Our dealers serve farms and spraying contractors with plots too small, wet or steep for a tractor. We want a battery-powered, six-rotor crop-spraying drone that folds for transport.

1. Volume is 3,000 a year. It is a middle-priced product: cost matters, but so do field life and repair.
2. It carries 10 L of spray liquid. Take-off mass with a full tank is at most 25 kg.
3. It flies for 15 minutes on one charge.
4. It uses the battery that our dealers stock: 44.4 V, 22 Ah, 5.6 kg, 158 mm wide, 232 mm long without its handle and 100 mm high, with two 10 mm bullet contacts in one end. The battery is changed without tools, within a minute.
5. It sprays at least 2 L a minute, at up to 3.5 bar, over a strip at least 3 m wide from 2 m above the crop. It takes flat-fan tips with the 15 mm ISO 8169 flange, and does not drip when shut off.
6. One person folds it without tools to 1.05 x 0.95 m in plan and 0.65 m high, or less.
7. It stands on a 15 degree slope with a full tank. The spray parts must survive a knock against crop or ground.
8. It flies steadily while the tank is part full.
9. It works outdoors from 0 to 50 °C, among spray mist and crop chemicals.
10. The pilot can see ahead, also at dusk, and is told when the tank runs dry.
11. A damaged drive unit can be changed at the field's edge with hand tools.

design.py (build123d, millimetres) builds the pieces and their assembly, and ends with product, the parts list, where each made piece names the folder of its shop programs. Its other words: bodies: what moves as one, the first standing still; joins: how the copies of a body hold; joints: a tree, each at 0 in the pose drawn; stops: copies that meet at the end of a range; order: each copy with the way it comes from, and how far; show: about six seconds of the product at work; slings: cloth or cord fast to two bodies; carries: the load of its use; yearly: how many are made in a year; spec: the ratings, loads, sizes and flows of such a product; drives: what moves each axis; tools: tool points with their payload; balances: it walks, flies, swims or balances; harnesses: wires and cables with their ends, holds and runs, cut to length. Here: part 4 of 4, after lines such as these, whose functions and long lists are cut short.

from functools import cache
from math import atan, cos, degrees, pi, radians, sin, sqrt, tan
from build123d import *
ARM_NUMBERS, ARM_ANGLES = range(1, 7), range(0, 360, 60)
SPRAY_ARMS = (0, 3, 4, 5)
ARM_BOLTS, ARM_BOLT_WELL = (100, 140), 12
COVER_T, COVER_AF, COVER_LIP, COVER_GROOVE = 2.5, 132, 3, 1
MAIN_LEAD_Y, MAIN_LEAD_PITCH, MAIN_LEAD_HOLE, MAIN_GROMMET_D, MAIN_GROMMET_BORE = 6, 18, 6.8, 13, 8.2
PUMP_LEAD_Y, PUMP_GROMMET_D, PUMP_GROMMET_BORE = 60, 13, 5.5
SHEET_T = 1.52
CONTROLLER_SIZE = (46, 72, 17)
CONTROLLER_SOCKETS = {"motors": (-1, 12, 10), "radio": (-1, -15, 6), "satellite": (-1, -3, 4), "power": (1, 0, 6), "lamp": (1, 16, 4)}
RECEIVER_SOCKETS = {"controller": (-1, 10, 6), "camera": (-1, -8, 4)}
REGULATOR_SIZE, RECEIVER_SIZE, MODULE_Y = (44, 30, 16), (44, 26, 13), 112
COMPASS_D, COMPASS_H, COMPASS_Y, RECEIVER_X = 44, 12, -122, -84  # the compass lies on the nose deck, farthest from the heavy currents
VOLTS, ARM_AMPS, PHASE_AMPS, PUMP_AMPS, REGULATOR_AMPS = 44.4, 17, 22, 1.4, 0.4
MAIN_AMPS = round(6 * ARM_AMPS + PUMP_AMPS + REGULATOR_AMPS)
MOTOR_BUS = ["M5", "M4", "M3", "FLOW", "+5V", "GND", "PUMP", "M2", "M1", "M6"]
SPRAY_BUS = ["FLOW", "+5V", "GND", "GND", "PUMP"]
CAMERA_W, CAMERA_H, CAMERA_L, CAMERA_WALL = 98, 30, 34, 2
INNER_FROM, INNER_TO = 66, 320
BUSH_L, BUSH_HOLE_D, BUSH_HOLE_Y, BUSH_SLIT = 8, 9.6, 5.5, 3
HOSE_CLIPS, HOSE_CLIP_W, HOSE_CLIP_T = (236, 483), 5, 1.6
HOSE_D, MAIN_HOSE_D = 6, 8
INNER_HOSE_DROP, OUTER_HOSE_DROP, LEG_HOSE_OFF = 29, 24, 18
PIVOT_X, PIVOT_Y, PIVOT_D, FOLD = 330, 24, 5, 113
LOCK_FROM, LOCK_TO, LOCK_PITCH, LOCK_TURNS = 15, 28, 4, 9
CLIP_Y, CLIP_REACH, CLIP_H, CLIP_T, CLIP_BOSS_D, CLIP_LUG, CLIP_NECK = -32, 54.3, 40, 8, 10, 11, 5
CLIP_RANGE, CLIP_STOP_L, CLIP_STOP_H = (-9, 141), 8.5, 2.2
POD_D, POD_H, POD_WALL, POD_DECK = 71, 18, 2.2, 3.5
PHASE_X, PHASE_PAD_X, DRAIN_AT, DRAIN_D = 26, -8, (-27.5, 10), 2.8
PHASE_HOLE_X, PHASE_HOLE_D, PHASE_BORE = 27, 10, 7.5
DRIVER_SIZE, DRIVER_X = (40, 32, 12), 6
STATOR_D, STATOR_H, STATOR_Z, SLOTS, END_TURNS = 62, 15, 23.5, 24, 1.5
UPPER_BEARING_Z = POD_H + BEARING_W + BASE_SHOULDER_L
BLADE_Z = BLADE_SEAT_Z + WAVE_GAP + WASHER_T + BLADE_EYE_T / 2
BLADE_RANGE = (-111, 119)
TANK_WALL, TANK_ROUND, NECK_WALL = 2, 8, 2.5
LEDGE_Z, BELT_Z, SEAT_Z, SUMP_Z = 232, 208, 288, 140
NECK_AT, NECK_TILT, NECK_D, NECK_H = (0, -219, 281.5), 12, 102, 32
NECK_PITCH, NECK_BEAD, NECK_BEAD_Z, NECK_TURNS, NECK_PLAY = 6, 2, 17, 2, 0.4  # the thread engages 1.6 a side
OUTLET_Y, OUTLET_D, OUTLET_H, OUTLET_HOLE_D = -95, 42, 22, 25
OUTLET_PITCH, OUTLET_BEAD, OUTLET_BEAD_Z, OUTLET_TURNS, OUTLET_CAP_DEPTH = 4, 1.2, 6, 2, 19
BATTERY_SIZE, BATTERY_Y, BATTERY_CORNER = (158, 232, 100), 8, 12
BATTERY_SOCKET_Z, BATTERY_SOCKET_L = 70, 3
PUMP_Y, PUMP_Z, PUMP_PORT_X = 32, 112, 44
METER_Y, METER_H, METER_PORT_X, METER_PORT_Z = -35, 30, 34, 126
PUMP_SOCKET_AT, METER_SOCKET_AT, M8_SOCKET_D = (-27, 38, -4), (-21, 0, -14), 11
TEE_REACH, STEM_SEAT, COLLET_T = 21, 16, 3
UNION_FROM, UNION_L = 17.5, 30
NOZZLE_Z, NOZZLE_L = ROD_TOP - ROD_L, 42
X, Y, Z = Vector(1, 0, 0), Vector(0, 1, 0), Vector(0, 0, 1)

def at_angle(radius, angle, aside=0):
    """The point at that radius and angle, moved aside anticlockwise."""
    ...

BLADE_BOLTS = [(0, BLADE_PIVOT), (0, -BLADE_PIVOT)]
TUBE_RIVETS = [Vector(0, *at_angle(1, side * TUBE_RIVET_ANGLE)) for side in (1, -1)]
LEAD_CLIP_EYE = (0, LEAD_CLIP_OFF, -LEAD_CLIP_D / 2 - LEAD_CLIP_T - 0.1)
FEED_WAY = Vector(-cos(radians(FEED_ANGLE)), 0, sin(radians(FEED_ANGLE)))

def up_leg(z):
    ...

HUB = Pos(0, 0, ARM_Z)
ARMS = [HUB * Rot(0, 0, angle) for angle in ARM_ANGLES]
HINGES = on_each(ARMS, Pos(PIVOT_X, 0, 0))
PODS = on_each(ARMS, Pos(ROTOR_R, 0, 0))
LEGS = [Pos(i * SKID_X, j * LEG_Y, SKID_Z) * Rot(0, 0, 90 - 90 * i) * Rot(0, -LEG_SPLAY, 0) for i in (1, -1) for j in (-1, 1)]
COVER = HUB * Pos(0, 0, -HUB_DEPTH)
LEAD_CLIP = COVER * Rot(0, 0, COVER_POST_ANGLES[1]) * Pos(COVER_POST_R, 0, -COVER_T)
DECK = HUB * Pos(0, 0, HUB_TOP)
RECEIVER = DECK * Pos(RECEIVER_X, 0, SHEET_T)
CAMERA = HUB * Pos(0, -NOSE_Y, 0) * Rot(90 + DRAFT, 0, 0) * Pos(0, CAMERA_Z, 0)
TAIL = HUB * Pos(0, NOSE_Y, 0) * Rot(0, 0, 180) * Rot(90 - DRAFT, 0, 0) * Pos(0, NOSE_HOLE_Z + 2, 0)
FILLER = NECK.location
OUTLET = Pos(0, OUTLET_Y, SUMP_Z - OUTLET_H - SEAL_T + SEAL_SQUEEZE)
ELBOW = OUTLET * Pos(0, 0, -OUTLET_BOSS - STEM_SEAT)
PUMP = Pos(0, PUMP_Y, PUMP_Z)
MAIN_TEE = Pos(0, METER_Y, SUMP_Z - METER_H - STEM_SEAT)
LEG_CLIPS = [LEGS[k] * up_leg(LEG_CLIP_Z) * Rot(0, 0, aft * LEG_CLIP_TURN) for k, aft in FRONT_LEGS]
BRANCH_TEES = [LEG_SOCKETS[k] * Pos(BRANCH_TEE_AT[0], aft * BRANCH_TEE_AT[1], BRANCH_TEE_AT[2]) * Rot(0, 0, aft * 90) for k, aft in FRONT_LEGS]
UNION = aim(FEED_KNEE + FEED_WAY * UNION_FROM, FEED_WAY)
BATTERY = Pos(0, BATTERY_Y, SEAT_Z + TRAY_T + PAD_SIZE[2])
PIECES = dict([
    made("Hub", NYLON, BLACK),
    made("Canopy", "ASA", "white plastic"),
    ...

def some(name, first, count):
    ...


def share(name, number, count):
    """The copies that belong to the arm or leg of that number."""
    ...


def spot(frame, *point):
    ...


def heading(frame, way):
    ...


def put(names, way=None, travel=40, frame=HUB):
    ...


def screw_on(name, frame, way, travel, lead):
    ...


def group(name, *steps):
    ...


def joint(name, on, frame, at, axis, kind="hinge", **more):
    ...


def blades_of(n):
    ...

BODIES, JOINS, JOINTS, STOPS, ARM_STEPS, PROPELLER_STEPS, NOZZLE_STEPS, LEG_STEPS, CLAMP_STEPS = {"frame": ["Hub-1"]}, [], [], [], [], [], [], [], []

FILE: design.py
for n, (hinge, pod) in enumerate(zip(HINGES, PODS), 1):
    outer_rings, inner_rings = share("Bearing outer ring", n, 2), share("Bearing inner ring", n, 2)
    washers, rivets = share("Friction washer", n, 4), share("Hinge rivet", n, 8)
    BODIES[f"arm {n}"] = [
        *[f"{name}-{n}" for name in ("Hinge arm", "Outer tube", "Outer hose clip", "Motor mount", "Controller case", "Motor controller",
                                     "Pod gasket", "Phase grommet", "Lamp lens", "Motor base", "Motor stator")],
        *outer_rings, *share("Tube rivet", n, 2), *share("Clamp screw", n, 4), *share("Case screw", n, 2), *share("Motor screw", n, 4)]
    BODIES[f"sleeve {n}"] = [f"Lock sleeve-{n}"]
    BODIES[f"clip {n}"] = [f"Arm clip-{n}", f"Clip bolt-{n}"]
    BODIES[f"rotor {n}"] = [
        *[f"{name}-{n}" for name in ("Bell", "Motor rotor", "Motor shaft", "Preload washer", "Circlip", "Propeller hub", "Propeller plate")],
        *inner_rings, *washers, *share("Propeller screw", n, 4), *[c for name in ("Blade pin", "Blade bush", "Wave washer", "Blade bolt") for c in share(name, n, 2)]]
    JOINS += [[f"{a}-{n}", f"{b}-{n}", how] for a, b, how in (
        ("Cable bush", "Inner tube", "press"), ("Root collar", "Inner tube", "press"), ("Inner hose clip", "Inner tube", "press"), ("Outer hose clip", "Outer tube", "press"),
        ("Outer tube", "Hinge arm", "glue"), ("Motor mount", "Outer tube", "clamp"), ("Controller case", "Outer tube", "clamp"),
        ("Motor controller", "Controller case", "glue"), ("Lamp lens", "Controller case", "glue"), ("Motor stator", "Motor base", "glue"),
        ("Pod gasket", "Controller case", "glue"), ("Motor rotor", "Bell", "glue"), ("Motor shaft", "Bell", "press"), ("Circlip", "Motor shaft", "snap"),
        ("Phase grommet", "Motor mount", "snap"))]
    JOINS += [[ring, f"Motor shaft-{n}", "glue"] for ring in inner_rings]
    JOINS += [[ring, f"Motor base-{n}", "press"] for ring in outer_rings] + [[pin, f"Propeller hub-{n}", "press"] for pin in share("Blade pin", n, 2)]
    JOINTS += [
        # An arm folds right home only when its neighbour has folded most of the way
        joint(f"arm {n}", "frame", hinge, (0, PIVOT_Y, 0), Z, range=[0, FOLD], holds_by=[f"Lock sleeve-{n}", f"Hinge root-{n}"],
              after={f"sleeve {n}": 360 * LOCK_TURNS, f"sleeve {n % 6 + 1}": 360 * LOCK_TURNS, f"arm {n % 6 + 1}": 75}),
        # The sleeve leaves its thread after four turns, and is slid the rest of the way
        joint(f"sleeve {n}", f"arm {n}", hinge, (LOCK_TO, 0, 0), X, "screw", pitch=LOCK_PITCH, range=[0, 360 * LOCK_TURNS], comes_out=True),
        joint(f"clip {n}", "frame", hinge, (0, CLIP_Y, 0), Z, range=list(CLIP_RANGE), holds_by=[f"Arm clip-{n}", f"Hinge root-{n}"]),
        joint(f"rotor {n}", f"arm {n}", pod, (0, 0, UPPER_BEARING_Z), Z)]
    STOPS += [{"joint": f"arm {n}", "at": at, "between": [f"Hinge arm-{n}", f"Hinge root-{n}"]} for at in (0, FOLD)]
    for letter, blade, washer, (x, y) in zip("ab", blades_of(n), washers, BLADE_BOLTS):
        BODIES[f"blade {n}{letter}"] = [blade]
        swing = sorted(-a if n % 2 else a for a in BLADE_RANGE)
        JOINTS.append(joint(f"blade {n}{letter}", f"rotor {n}", pod, (x, y, BLADE_Z), Z, range=swing, holds_by=[washer, blade]))
    ARM_STEPS += [
        group(f"bell {n}", put(f"Bell-{n}"), put(f"Motor shaft-{n}", Z), put(f"Motor rotor-{n}", -Z)),
        group(f"mount {n}", put(f"Motor mount-{n}"), put(f"Phase grommet-{n}", Z, 10)),
        group(f"motor {n}", put(f"Motor base-{n}"), put([outer_rings[1], inner_rings[1]], Z),
              put([outer_rings[0], inner_rings[0]], -Z), put(f"Motor stator-{n}", Z), put(f"Preload washer-{n}", Z, 10), put(f"@bell {n}", Z), put(f"Circlip-{n}", -Z, 10),
              put(f"@mount {n}", -Z), put(share("Motor screw", n, 4), -Z)),
        group(f"case {n}", put(f"Controller case-{n}"), put(f"Motor controller-{n}", Z), put(f"Lamp lens-{n}", X, 20, pod), put(f"Pod gasket-{n}", Z, 10)),
        group(f"outer arm {n}", put(f"Hinge arm-{n}"), put(f"Outer tube-{n}", X, 60, pod),
              *[put(rivet, way, 20, pod) for rivet, way in zip(share("Tube rivet", n, 2), TUBE_RIVETS)]),
        group(f"whole arm {n}", put(f"Inner tube-{n}"), put(f"Root collar-{n}", -X, 130, pod), put(f"Inner hose clip-{n}", X, 100, pod),
              put(f"Hinge root-{n}", X, 70, pod), *[put(rivets[2 * k:2 * k + 2], way, 20, pod) for k, way in enumerate((Z, Y, -Z, -Y))],
              put(f"Cable bush-{n}", X, 70, pod), put(f"@outer arm {n}", X, 70, pod), put(f"Pivot bolt-{n}", Z, 70), put(f"Pivot nut-{n}", -Z, 15),
              screw_on(f"Lock sleeve-{n}", hinge, X, 350, LOCK_PITCH), put(f"Outer hose clip-{n}", X, 210, pod), put(f"Arm clip-{n}", -Y, 30, pod), put(f"Clip bolt-{n}", Z, 55),
              put(f"@motor {n}", Z), put(f"@case {n}", -Z), put(share("Clamp screw", n, 4), Z), put(share("Case screw", n, 2), -Z)),
        put(f"@whole arm {n}", X, 120, pod), put(share("Arm bolt", n, 2), Z, 65), put(share("Bolt sleeve", n, 2), -Z, 70), put(share("Arm nut", n, 2), -Z)]
    PROPELLER_STEPS += [
        group(f"propeller {n}", put(f"Propeller hub-{n}"), put(share("Blade pin", n, 2), -Z, 20), put(share("Blade bush", n, 2), Z, 20), put(share("Wave washer", n, 2), Z, 20),
              put(washers[:2], Z, 20), put(blades_of(n), Z, 20), put(washers[2:], Z, 10), put(f"Propeller plate-{n}", Z, 10), put(share("Blade bolt", n, 2), Z, 20)),
        put(f"@propeller {n}", Z), put(share("Propeller screw", n, 4), Z)]

for s, k in enumerate(SPRAY_ARMS, 1):
    BODIES[f"arm {k + 1}"] += [f"{name}-{s}" for name in ("Nozzle root", "Nozzle rod", "Rod hose", "Hose union", "Nozzle body", "Nozzle cap", "Nozzle tip", "Collar screw", "Collar nut")]
    BODIES[f"arm {k + 1}"] += [f"Small collet-{s + 4}", *share("Root spacer", s, 2), *share("Root washer", s, 2), *share("Root screw", s, 2)]
    JOINS += [[f"{a}-{s}", f"{b}-{s}", how] for a, b, how in (
        ("Nozzle rod", "Nozzle root", "press"), ("Nozzle body", "Nozzle rod", "clamp"), ("Rod hose", "Nozzle body", "press"), ("Rod hose", "Hose union", "press"))]
    NOZZLE_STEPS += [
        group(f"lance {s}", put(f"Nozzle rod-{s}"), {"put": [f"Rod hose-{s}"], "in_place": "threaded"}, put([f"Nozzle {part}-{s}" for part in ("body", "cap", "tip")], -Z),
              put(f"Collar screw-{s}", Y, 25, PODS[k]), put(f"Collar nut-{s}", -Y, 15, PODS[k]),
              put([f"Hose union-{s}", f"Small collet-{s + 4}"], FEED_WAY, 20, PODS[k]), put(f"Nozzle root-{s}", Z)),
        put(f"@lance {s}", -Z), *[put(share(name, s, 2), -Z, 15) for name in ("Root spacer", "Root washer", "Root screw")]]

for n, leg in enumerate(LEGS, 1):
    JOINS += [[name, f"Leg-{n}", "clamp"] for name in (f"Leg socket-{n}", f"Tank clamp-{n}", f"Skid tee half-{n}", f"Skid tee half-{n + 4}")]
    JOINS += [[f"{name}-{n}", f"Skid-{(n + 1) // 2}", "press"] for name in ("Skid cushion", "Skid plug")]
    LEG_STEPS += [
        put(f"Leg socket-{n}", -Z), put(share("Socket screw", n, 4), -Z, 15), put(f"Leg-{n}", -Z, 60, leg),
        put(share("Pinch screw", n, 2), Y, 25, leg), put(share("Pinch nut", n, 2), -Y, 15, leg),
        *[put(f"Leg hose clip-{(n + 1) // 2}", -Z, 330, leg)] * (n % 2),
        put(f"Tank clamp-{n}", -Z, 260, leg)]
    # The clamps are pinched only once the tank is bolted to them, so that its four holes set their height and turn
    CLAMP_STEPS += [put(share("Pinch screw", n + 4, 2), Y, 25, leg), put(share("Pinch nut", n + 4, 2), -Y, 15, leg)]

for s, leg in enumerate(LEGS[0::2], 1):
    JOINS.append([f"Leg hose clip-{s}", f"Leg-{2 * s - 1}", "press"])
    LEG_STEPS += [
        group(f"skid {s}", put(f"Skid-{s}"), *[put(f"{name}-{2 * s - 1 + k}", way, 180) for name in ("Skid cushion", "Skid plug") for k, way in enumerate((-Y, Y))]),
        put(share("Skid tee half", s + 2, 2), -X, 25, leg), put(f"@skid {s}", X, 40, leg), put(share("Skid tee half", s, 2), X, 25, leg),
        put(share("Pinch screw", s + 4, 4) + share("Skid bolt", s, 2), X, 40, leg), put(share("Pinch nut", s + 4, 4) + share("Skid nut", s, 2), -X, 15, leg)]

BODIES["pump"] = ["Pump rotor-1"]
BODIES["filler cap"] = ["Filler cap-1", "Filler seal-1", "Vent valve-1", "Vent knob-1"]
JOINTS += [
    joint("pump", "frame", PUMP, (0, 60, 0), Y),
    # The cap is free after two turns, and is then lifted off
    joint("filler cap", "frame", FILLER, (0, 0, NECK_H), Z, "screw", pitch=NECK_PITCH, range=[0, 1440], comes_out=True)]
# The inserts are knurled, and are pushed in hot so that the plastic closes round them
JOINS += [[insert, "Hub-1", "press"] for insert in some("Hub insert", 1, 32)]
# The tank's inserts are set hot against a depth stop, 1.5 short of their pockets' floors, as the shop's blow mould takes no inserts
JOINS += [[insert, "Tank-1", "press"] for insert in some("Tank insert", 1, 14)]
JOINS += [[f"{a}-1", f"{b}-1", how] for a, b, how in (
    ("Canopy gasket", "Hub", "glue"), ("Flight controller", "Electronics plate", "glue"), ("Radio receiver", "Electronics plate", "glue"),
    ("Voltage regulator", "Hub", "glue"), ("Satellite module", "Hub", "glue"), ("Status lamp", "Hub", "glue"), ("Camera", "Camera housing", "glue"),
    ("Well gasket", "Well cover", "glue"), ("Pump lead grommet", "Well cover", "snap"), ("Vent knob", "Filler cap", "snap"),
    ("Filler seal", "Filler cap", "press"), ("Vent valve", "Filler cap", "press"), ("Tether ring", "Filler neck", "snap"), ("Filler neck", "Tank", "weld"))]
JOINS += [[f"{a}-{s}", b, how] for s in (1, 2) for a, b, how in (("Main lead grommet", "Well cover-1", "snap"), ("Battery pad", "Battery plate-1", "glue"))]
JOINS += [[f"Strap-{s}", "Battery-1", "tie"] for s in (1, 2)]  # closed by hook and loop, and opened for each change of battery
JOINS += [[f"Cable tie-{s}", name, "tie"] for s in (1, 2) for name in (f"Reducing tee-{s}", f"Leg socket-{2 * s - 1}")]

ORDER = [
    put("Hub-1"), put(some("Hub insert", 1, 10), Z, 20), put(some("Hub insert", 11, 22), -Z, 10),
    *ARM_STEPS,
    group("board", put("Well cover-1"), put([*some("Main lead grommet", 1, 2), "Pump lead grommet-1"], -Z, 10), put("Well gasket-1", Z, 15),
          put("Distribution board-1", Z), put(some("Board screw", 1, 4), Z)),
    put("@board", -Z), put("Main lead clip-1", -Z), put(some("Cover screw", 1, 6), -Z),
    *LEG_STEPS,
    group("cap", put("Filler cap-1"), put("Filler seal-1", -Z, 30, FILLER)),
    group("outlet", put("Outlet cap-1"), put("Outlet seal-1", Z), put(["Outlet elbow-1", "Large collet-1"], -Z)),
    group("tray", put("Battery plate-1"), put(some("Battery pad", 1, 2), Z, 20), {"put": ["Strap-1", "Strap-2"], "in_place": "threaded"}),
    group("tank", put("Tank-1"), put(some("Tank insert", 1, 4) + some("Tank insert", 11, 4), Z), put(some("Tank insert", 5, 6), -Z),
          put("Filler neck-1", Z, 10, FILLER), screw_on("@outlet", OUTLET, -Z, 24, OUTLET_PITCH),
          put(["Pump-1", "Pump rotor-1"], -Z), put("Flow meter-1", -Z), put(some("Pump screw", 1, 6), -Z, 70),
          put(["Main tee-1", "Large collet-2", "Large collet-3"], -Z), put("@tray", Z), put(some("Tray screw", 1, 4), Z),
          put("Tether ring-1", Z, 40, FILLER), put("Strainer-1", Z, 60, FILLER), screw_on("@cap", FILLER, Z, 40, NECK_PITCH), put("Tether-1", Z, 60, FILLER),
          put("Vent valve-1", Z, 20, FILLER), put("Vent knob-1", Z, 20, FILLER), put("Tether pin-1", X), put("Tether nut-1", -X, 10)),
    put(some("Tank nut", 1, 2), -X, 25), put(some("Tank nut", 3, 2), X, 25), put("@tank", -Z, 130),
    *[put(some(name, 1, 4), -Z) for name in ("Ear sleeve", "Tank washer", "Tank bolt")],
    *CLAMP_STEPS,
    *NOZZLE_STEPS,
    *[put([f"Reducing tee-{s}", f"Large collet-{s + 3}", *share("Small collet", s, 2)], way) for s, way in ((1, X), (2, -X))],
    {"put": some("Cable tie", 1, 2), "in_place": "tied"},
    group("camera", put("Camera housing-1"), put(["Camera-1", "Head lamp-1", "Head lamp-2"], -Z, 50, CAMERA)),
    put("@camera", Z, 40, CAMERA), put(some("Camera screw", 1, 2), Z, 50, CAMERA), put("Status lamp-1", Z, 10, TAIL),
    put("Electronics plate-1", Z), put(some("Plate screw", 1, 4), Z),
    put(["Flight controller-1", "Satellite module-1", "Voltage regulator-1", "Radio receiver-1"], Z),
    put("Canopy gasket-1", Z), put("Canopy-1", Z, 60), put(some("Canopy screw", 1, 6), Z, 60),
    *PROPELLER_STEPS,
    {"put": ["Battery-1"], "path": [[0, 7, 7], [0, 300, 0]]},
]

SHOW = [
    {"light": True, "seconds": 0.5},
    {"move": {"pump": 1440, **{f"rotor {n}": -1440 if n % 2 else 1440 for n in ARM_NUMBERS}}, "seconds": 3, "steady": True},
    {"move": {name: value for n in ARM_NUMBERS for name, value in (
        (f"blade {n}a", 90), (f"blade {n}b", -90), (f"sleeve {n}", 360 * LOCK_TURNS), (f"clip {n}", CLIP_RANGE[1]))}, "seconds": 1.5},
    {"move": {f"arm {n}": FOLD for n in ARM_NUMBERS}, "seconds": 2},
]


# Wiring and hoses
#   VBAT   44.4 V: battery > main lead > distribution board > six arm leads > motor controllers > phase leads
#          hover with a full 10 L (27 kg):      76 A in all, 12.4 A an arm, 18 A a phase
#          rated torque, without end:          104 A in all, 17 A an arm, 22 A a phase; wires and board are sized for this
#          peak torque at full speed, 10 s:    310 A in all, 52 A an arm, 46 A a phase; no wire warms by more than 15 K in that time
#   VPUMP  44.4 V, 1.4 A behind a 4 A fuse: board > pump lead > the pump's own driver
#   VREG   44.4 V, 0.4 A behind a 2 A fuse: board > regulator feed > voltage regulator
#   +5V    1 A: regulator > flight controller > satellite module, status lamp and flow meter
#   +12V   0.75 A: regulator > flight controller > radio receiver > camera and head lamps
#   M1 to M6 and PUMP are pulse commands from the flight controller, FLOW the meter's pulses; all go by the motor bus and the board.
#   There is no stop button: the motors stop on a radio command or when the pulses fail, and the main plugs isolate all.

def end(on, by, frame, at, out, row=None, **more):
    return {"on": on, "by": by, "at": spot(frame, *at), "out": heading(frame, out), **({"row": heading(frame, row)} if row else {}), **more}


def board_end(ref, **more):
    return {"board": "Distribution board-1", "ref": ref, **more}


def hold(frame, at, along, **more):
    return {"at": spot(frame, *at), "along": heading(frame, along), **more}


def module_end(on, frame, size, socket):
    side, x, pins = socket
    return end(on, f"JST GH {pins}", frame, (x, side * size[1] / 2, size[2] / 2), Y * side, X)


def controller_end(socket):
    return module_end("Flight controller-1", DECK * Pos(0, 0, SHEET_T), CONTROLLER_SIZE, CONTROLLER_SOCKETS[socket])


def receiver_end(socket):
    return module_end("Radio receiver-1", RECEIVER, RECEIVER_SIZE, RECEIVER_SOCKETS[socket])


def lead(name, after, first, second, way, wires, holds=None, to_pins=None, **run):
    """One run between two ends; wires are (net, size and colour, amps), pin for pin unless the second end's pins are given."""
    return {"name": name, "after": after, "ends": {"a": first, "b": second}, "holds": holds or {}, "runs": [{"via": ["a", *way, "b"], **run}],
            "wires": [[net, f"a.{pin}", f"b.{to_pins[pin - 1] if to_pins else pin}", wire, amps] for pin, (net, wire, amps) in enumerate(wires, 1)]}


def thin(nets, amps):
    """Signal wires, of which the supply's carry that current."""
    colours = {"GND": "black", "+5V": "red", "+12V": "yellow"}
    return [(net, f"AWG26 silicone {colours.get(net, 'white')}", amps if net in colours else 0.01) for net in nets]


def hose(name, d, first, second, way, **holds):
    return {"name": name, "after": "Cable tie-1", "ends": {"a": first, "b": second}, "holds": holds, "runs": [["a", *way, "b"]],
            "cables": [{"kind": f"white PU hose {d}x{d - 2}", "d": d, "from": "a", "to": "b"}]}


def port(on, frame, way):
    return end(on, "fitting", frame, way * TEE_REACH, way)


HARNESSES = []

for n, (arm, pod) in enumerate(zip(ARMS, PODS), 1):
    HARNESSES += [
        # The lead is drawn through its arm on the bench, plugs and all, as the pod is shut. Near the hub it is twisted, for the compass's sake
        {"name": f"Arm lead {n}", "after": f"@case {n}",
         "ends": {"power": board_end(f"J1{n}", by="XT90", keyed="by its place at the arm's root", after="@board"),
                  "signal": board_end(f"J2{n}", keyed="by its place at the arm's root", after="@board"),
                  "esc": end(f"Motor controller-{n}", "lead", pod, (DRIVER_X - DRIVER_SIZE[0] / 2, 0, -8), -X, Y)},
         "holds": {"y": hold(arm, (INNER_FROM + 14, -7, 1), X), "hinge": hold(arm, (INNER_TO - BUSH_L / 2, BUSH_HOLE_Y, 0), X, by=f"Cable bush-{n}")},
         "runs": [["power", 60, spot(arm, 48, 0, 10), "y"], ["signal", 60, spot(arm, 52, 0, -4), "y"],
                  {"via": ["y", 238, *[spot(arm, x, -9.5, 0) for x in ARM_BOLTS], "hinge"], "cover": "twisted"},
                  {"via": ["hinge", 404, spot(arm, 420, -6, 0), spot(arm, 560, 6, 0), "esc"], "cover": "braid"}],
         "wires": [["GND", "power.1", "esc.1", "AWG12 silicone black", ARM_AMPS], ["VBAT", "power.2", "esc.4", "AWG12 silicone red", ARM_AMPS],
                   [f"M{n}", "signal.1", "esc.3", "AWG26 silicone white", 0.01], ["GND", "signal.2", "esc.2", "AWG26 silicone black", 0.01]]},
        # The three wires are sleeved together, and fill the grommet in the mount's deck.
        # U, V and W in order turn a motor clockwise from above (IEC 60034-8), so V and W are crossed on the even arms
        lead(f"Phase lead {n}", f"@case {n}",
             end(f"Motor controller-{n}", "solder", pod, (PHASE_PAD_X, 0, POD_WALL - POD_H + DRIVER_SIZE[2]), Z, Y),
             end(f"Motor stator-{n}", "lead", pod, (PHASE_HOLE_X, 0, STATOR_Z - END_TURNS), -Z, Y), [54, spot(pod, 2, 0, 5), spot(pod, 19, 0, 4), spot(pod, PHASE_HOLE_X, 0, 12)],
             [(f"{phase}{n}", f"AWG12 PTFE {colour}", PHASE_AMPS) for phase, colour in zip("UVW", ("blue", "yellow", "orange"))],
             to_pins=None if n % 2 else (1, 3, 2), cover="sleeve")]

REAR_LEG = LEGS[3]
HARNESSES += [
    # Each pole has a grommet of its own, which is stretched on its insulation. The bullets bear 180 A without end and 400 A for 30 s
    {"name": "Main lead", "after": "Battery-1",
     "ends": {**{pole: board_end(ref, by="solder", out=[0, 0, -1], after="Distribution board-1") for pole, ref in (("minus", "J1"), ("plus", "J6"))},
              "battery": end("Battery-1", "bullet", BATTERY, (0, BATTERY_SIZE[1] / 2 + BATTERY_SOCKET_L, BATTERY_SOCKET_Z), Y, X,
                             pitch=MAIN_LEAD_PITCH, amps=180, mm2=25, keyed="10 mm anti-spark bullets, one male and one female")},
     "holds": {"y": hold(LEAD_CLIP, Vector(LEAD_CLIP_EYE) - X * 11, X), "clip": hold(LEAD_CLIP, LEAD_CLIP_EYE, X, by="Main lead clip-1"),
               "tie": hold(REAR_LEG * up_leg(335), (-17, 0, 0), -Z, tie="Leg-4")},
     "runs": [["minus", 75, [-18, 5, 406], "y"], ["plus", 96, [0, 12, 405], [-22, 17, 406], "y"], ["y", 11, "clip", 115, [-106, 52, 381], "tie"],
              {"via": ["tie", 280, [-127, 100, 312], [-80, 180, 345], [-25, 195, 361], "battery"], "cover": "braid"}],
     "wires": [["GND", "minus.1", "battery.1", "AWG4 silicone black", MAIN_AMPS], ["VBAT", "plus.1", "battery.2", "AWG4 silicone red", MAIN_AMPS]]},
    # Pump and meter unplug at their sealed M8 sockets, and the lead stays with the frame. Glue-lined shrink tube seals it in its grommet.
    # The sockets are to IEC 61076-2-104: pin 1 is the supply, 3 its return and 4 the signal; the pump's pin 2 is its signal's return
    {"name": "Pump lead", "after": "Cable tie-1",
     "ends": {"power": board_end("J4", fitted_in_place=True), "signal": board_end("J3", fitted_in_place=True),
              "pump": end("Pump-1", "M8 4", PUMP, PUMP_SOCKET_AT, -X, Y), "meter": end("Flow meter-1", "M8 3", Pos(0, METER_Y, SUMP_Z), METER_SOCKET_AT, -X, Y)},
     "holds": {"y": hold(HUB, (0, PUMP_LEAD_Y, -20), -Z), "upper": hold(REAR_LEG * up_leg(355), (0, -12.5, 0), -Z, tie="Leg-4"),
               "lower": hold(REAR_LEG * up_leg(215), (0, -12.5, 0), -Z, tie="Leg-4"), "fork": hold(Pos(-122, 55, 137), (0, 0, 0), Vector(0.8, -0.4, -0.4).normalized()),
               "cover": hold(COVER * Pos(-30, 52, -COVER_T) * Rot(0, 0, 175), (0, 0, -3), X, by="tape", on="Well cover-1"),
               "middle": hold(REAR_LEG * up_leg(295), (0, -12.5, 0), -Z, tie="Leg-4")},
     "runs": [["power", 60, spot(HUB, 0, 51, 8), "y"], ["signal", 35, spot(HUB, 0, 55, -10), "y"],
              {"via": ["y", 68, [0, PUMP_LEAD_Y, 415], [-10, 56, 409], "cover"], "cover": "shrink"},
              {"via": ["cover", 148, [-65, 72, 408], [-105, 90, 395], "upper", 64, "middle", 90, [-176, 82, 247], "lower", 120, "fork"], "cover": "braid"},
              ["fork", 78, "pump"], ["fork", 128, "meter"]],
     "wires": [["GND", "power.1", "pump.3", "AWG20 silicone black", PUMP_AMPS], ["VPUMP", "power.2", "pump.1", "AWG20 silicone red", PUMP_AMPS],
               *[[net, f"signal.{pin}", to, wire, amps] for pin, (to, (net, wire, amps)) in
                 enumerate(zip(("meter.4", "meter.1", "meter.3", "pump.2", "pump.4"), thin(SPRAY_BUS, 0.02)), 1)]]},
    lead("Motor bus", "Flight controller-1", controller_end("motors"), board_end("J2", after="Distribution board-1"), [80, spot(HUB, 10, -54, 28)], thin(MOTOR_BUS, 0.02)),
    lead("Regulator feed", "Flight controller-1", board_end("J5", after="@board"),
         end("Voltage regulator-1", "lead", DECK, (-13, MODULE_Y - REGULATOR_SIZE[1] / 2, 8), -Y, X), [145, spot(HUB, 0, 10, 16), spot(HUB, -5, 42, 21), spot(HUB, -12, 60, 33)],
         [("GND", "AWG20 silicone black", REGULATOR_AMPS), ("VREG", "AWG20 silicone red", REGULATOR_AMPS)]),
    lead("Controller feed", "Flight controller-1", controller_end("power"),
         end("Voltage regulator-1", "lead", DECK, (0, MODULE_Y - REGULATOR_SIZE[1] / 2, 10), -Y, X), [60], thin(["+5V", "+5V", "+12V", "VSENSE", "GND", "GND"], 0.8)),
    lead("Radio lead", "Flight controller-1", controller_end("radio"), receiver_end("controller"), [100, spot(DECK, -45, -58, 10)], thin(["+12V", "SBUS", "TX", "RX", "GND", "GND"], 0.75)),
    lead("Satellite lead", "Flight controller-1", controller_end("satellite"),
         end("Satellite module-1", "lead", DECK, (0, COMPASS_Y + COMPASS_D / 2, 5), Y, X), [65],
         thin(["+5V", "CANH", "CANL", "GND"], 0.1), cover="twisted"),
    lead("Status lamp lead", "Flight controller-1", controller_end("lamp"), end("Status lamp-1", "lead", TAIL, (0, -2, 0), -Z, X),
         [96, spot(DECK, 27, 95, 4), "pad", 60, spot(DECK, 12, 157, -3)], thin(["+5V", "RED", "GREEN", "BLUE"], 0.2),
         {"pad": hold(DECK, (25, 133, 1.8), Y, by="tape", on="Hub-1")}),
    lead("Camera lead", "Flight controller-1", receiver_end("camera"), end("Camera-1", "lead", CAMERA, (0, 6, CAMERA_L - CAMERA_WALL - 12), -Z, X),
         [145, spot(DECK, -80, -60, 6), "pad", 75, spot(DECK, -8, -152, 4), spot(DECK, 0, -159, -8)], thin(["+12V", "VIDEO", "LAMPS", "GND"], 0.5),
         {"pad": hold(DECK, (-27, -135, 1.8), Vector(*at_angle(1, -55)), by="tape", on="Hub-1")}, cover="twisted"),
    hose("Suction hose", MAIN_HOSE_D, port("Large collet-1", ELBOW, -X), end("Pump-1", "fitting", PUMP, (-PUMP_PORT_X, 0, 0), -X), [205, [-95, -32, 88]]),
    hose("Pressure hose", MAIN_HOSE_D, end("Pump-1", "fitting", PUMP, (PUMP_PORT_X, 0, 0), X),
         end("Flow meter-1", "fitting", Pos(0, METER_Y, METER_PORT_Z), (METER_PORT_X, 0, 0), X), [120, [78, -2, 119]])]

for s, (tee, clip, side) in enumerate(zip(BRANCH_TEES, LEG_CLIPS, (1, -1)), 1):
    HARNESSES.append(hose(f"Riser hose {s}", MAIN_HOSE_D, port(f"Large collet-{s + 1}", MAIN_TEE, X * side), port(f"Large collet-{s + 3}", tee, -Z),
                          [328, [side * 128, -35, 143], [side * 175, -40, 230], "clip", 57], clip=hold(clip, (LEG_HOSE_OFF, 0, 0), Z, by=f"Leg hose clip-{s}")))

# Each nozzle's hose: the tee that feeds it, and that tee's aft (0) or forward (1) port
for s, (k, (t, forward)) in enumerate(zip(SPRAY_ARMS, ((0, 0), (1, 0), (1, 1), (0, 1))), 1):
    HARNESSES.append(hose(
        f"Nozzle hose {s}", HOSE_D, port(f"Small collet-{2 * t + 1 + forward}", BRANCH_TEES[t], -X if forward else X),
        end(f"Small collet-{s + 4}", "fitting", PODS[k] * UNION, (0, 0, UNION_L), Z),
        [150 if forward else 115, "inner", 258, spot(HINGES[k], 25, 0, -38), "outer", 180],
        inner=hold(ARMS[k], (HOSE_CLIPS[0], 0, -INNER_HOSE_DROP), X, by=f"Inner hose clip-{k + 1}"),
        outer=hold(ARMS[k], (HOSE_CLIPS[1], 0, -OUTER_HOSE_DROP), X, by=f"Outer hose clip-{k + 1}")))

product = {
    "name": "Hexacopter agricultural spraying drone, 10 L",
    "yearly": 3000,
    "pieces": PIECES,
    "bodies": BODIES,
    "joins": JOINS,
    "joints": JOINTS,
    "stops": STOPS,
    "slings": [["Tether-1", "frame", "filler cap"]],
    "drives": [
        *[{"joint": f"rotor {n}", "by": [f"Motor stator-{n}", f"Motor rotor-{n}"], "rated": 1.4, "peak": 3, "speed": 37200} for n in ARM_NUMBERS],
        {"joint": "pump", "by": ["Pump-1", "Pump rotor-1"], "rated": 0.15, "peak": 0.3, "speed": 18000}],
    "tools": [{"on": "Tank-1", "at": [0, 0, SUMP_Z + TANK_WALL], "payload_kg": 10}],
    "carries": [{"on": ["Tank-1"], "newtons": 175}],  # liquid, battery, tank and pump all hang on the four ears
    "balances": True,
    "harnesses": HARNESSES,
    "order": ORDER,
    "show": SHOW,
    "spec": {"grams": 17000, "volts": VOLTS, "watts": 3400, "run_hours": 0.25, "use": "outdoor", "celsius": [0, 50], "rpm": 3800,
             # The passages between the hoses: tank to elbow, flow meter to tee, union to nozzle
             "flows": [{"of": "water", "bar": 0, "in": [0, OUTLET_Y, SUMP_Z], "out": spot(ELBOW, 2 - TEE_REACH, 0, 0), "bore": 5},
                       {"of": "water", "bar": 3.5, "in": [METER_PORT_X - 2, METER_Y, METER_PORT_Z], "out": spot(MAIN_TEE, TEE_REACH - 2, 0, 0), "bore": 5},
                       {"of": "water", "bar": 3.5, "in": spot(PODS[0] * UNION, 0, 0, UNION_L - 2), "out": spot(PODS[0], 0, 0, NOZZLE_Z - NOZZLE_L - 12), "bore": 3}]},
}
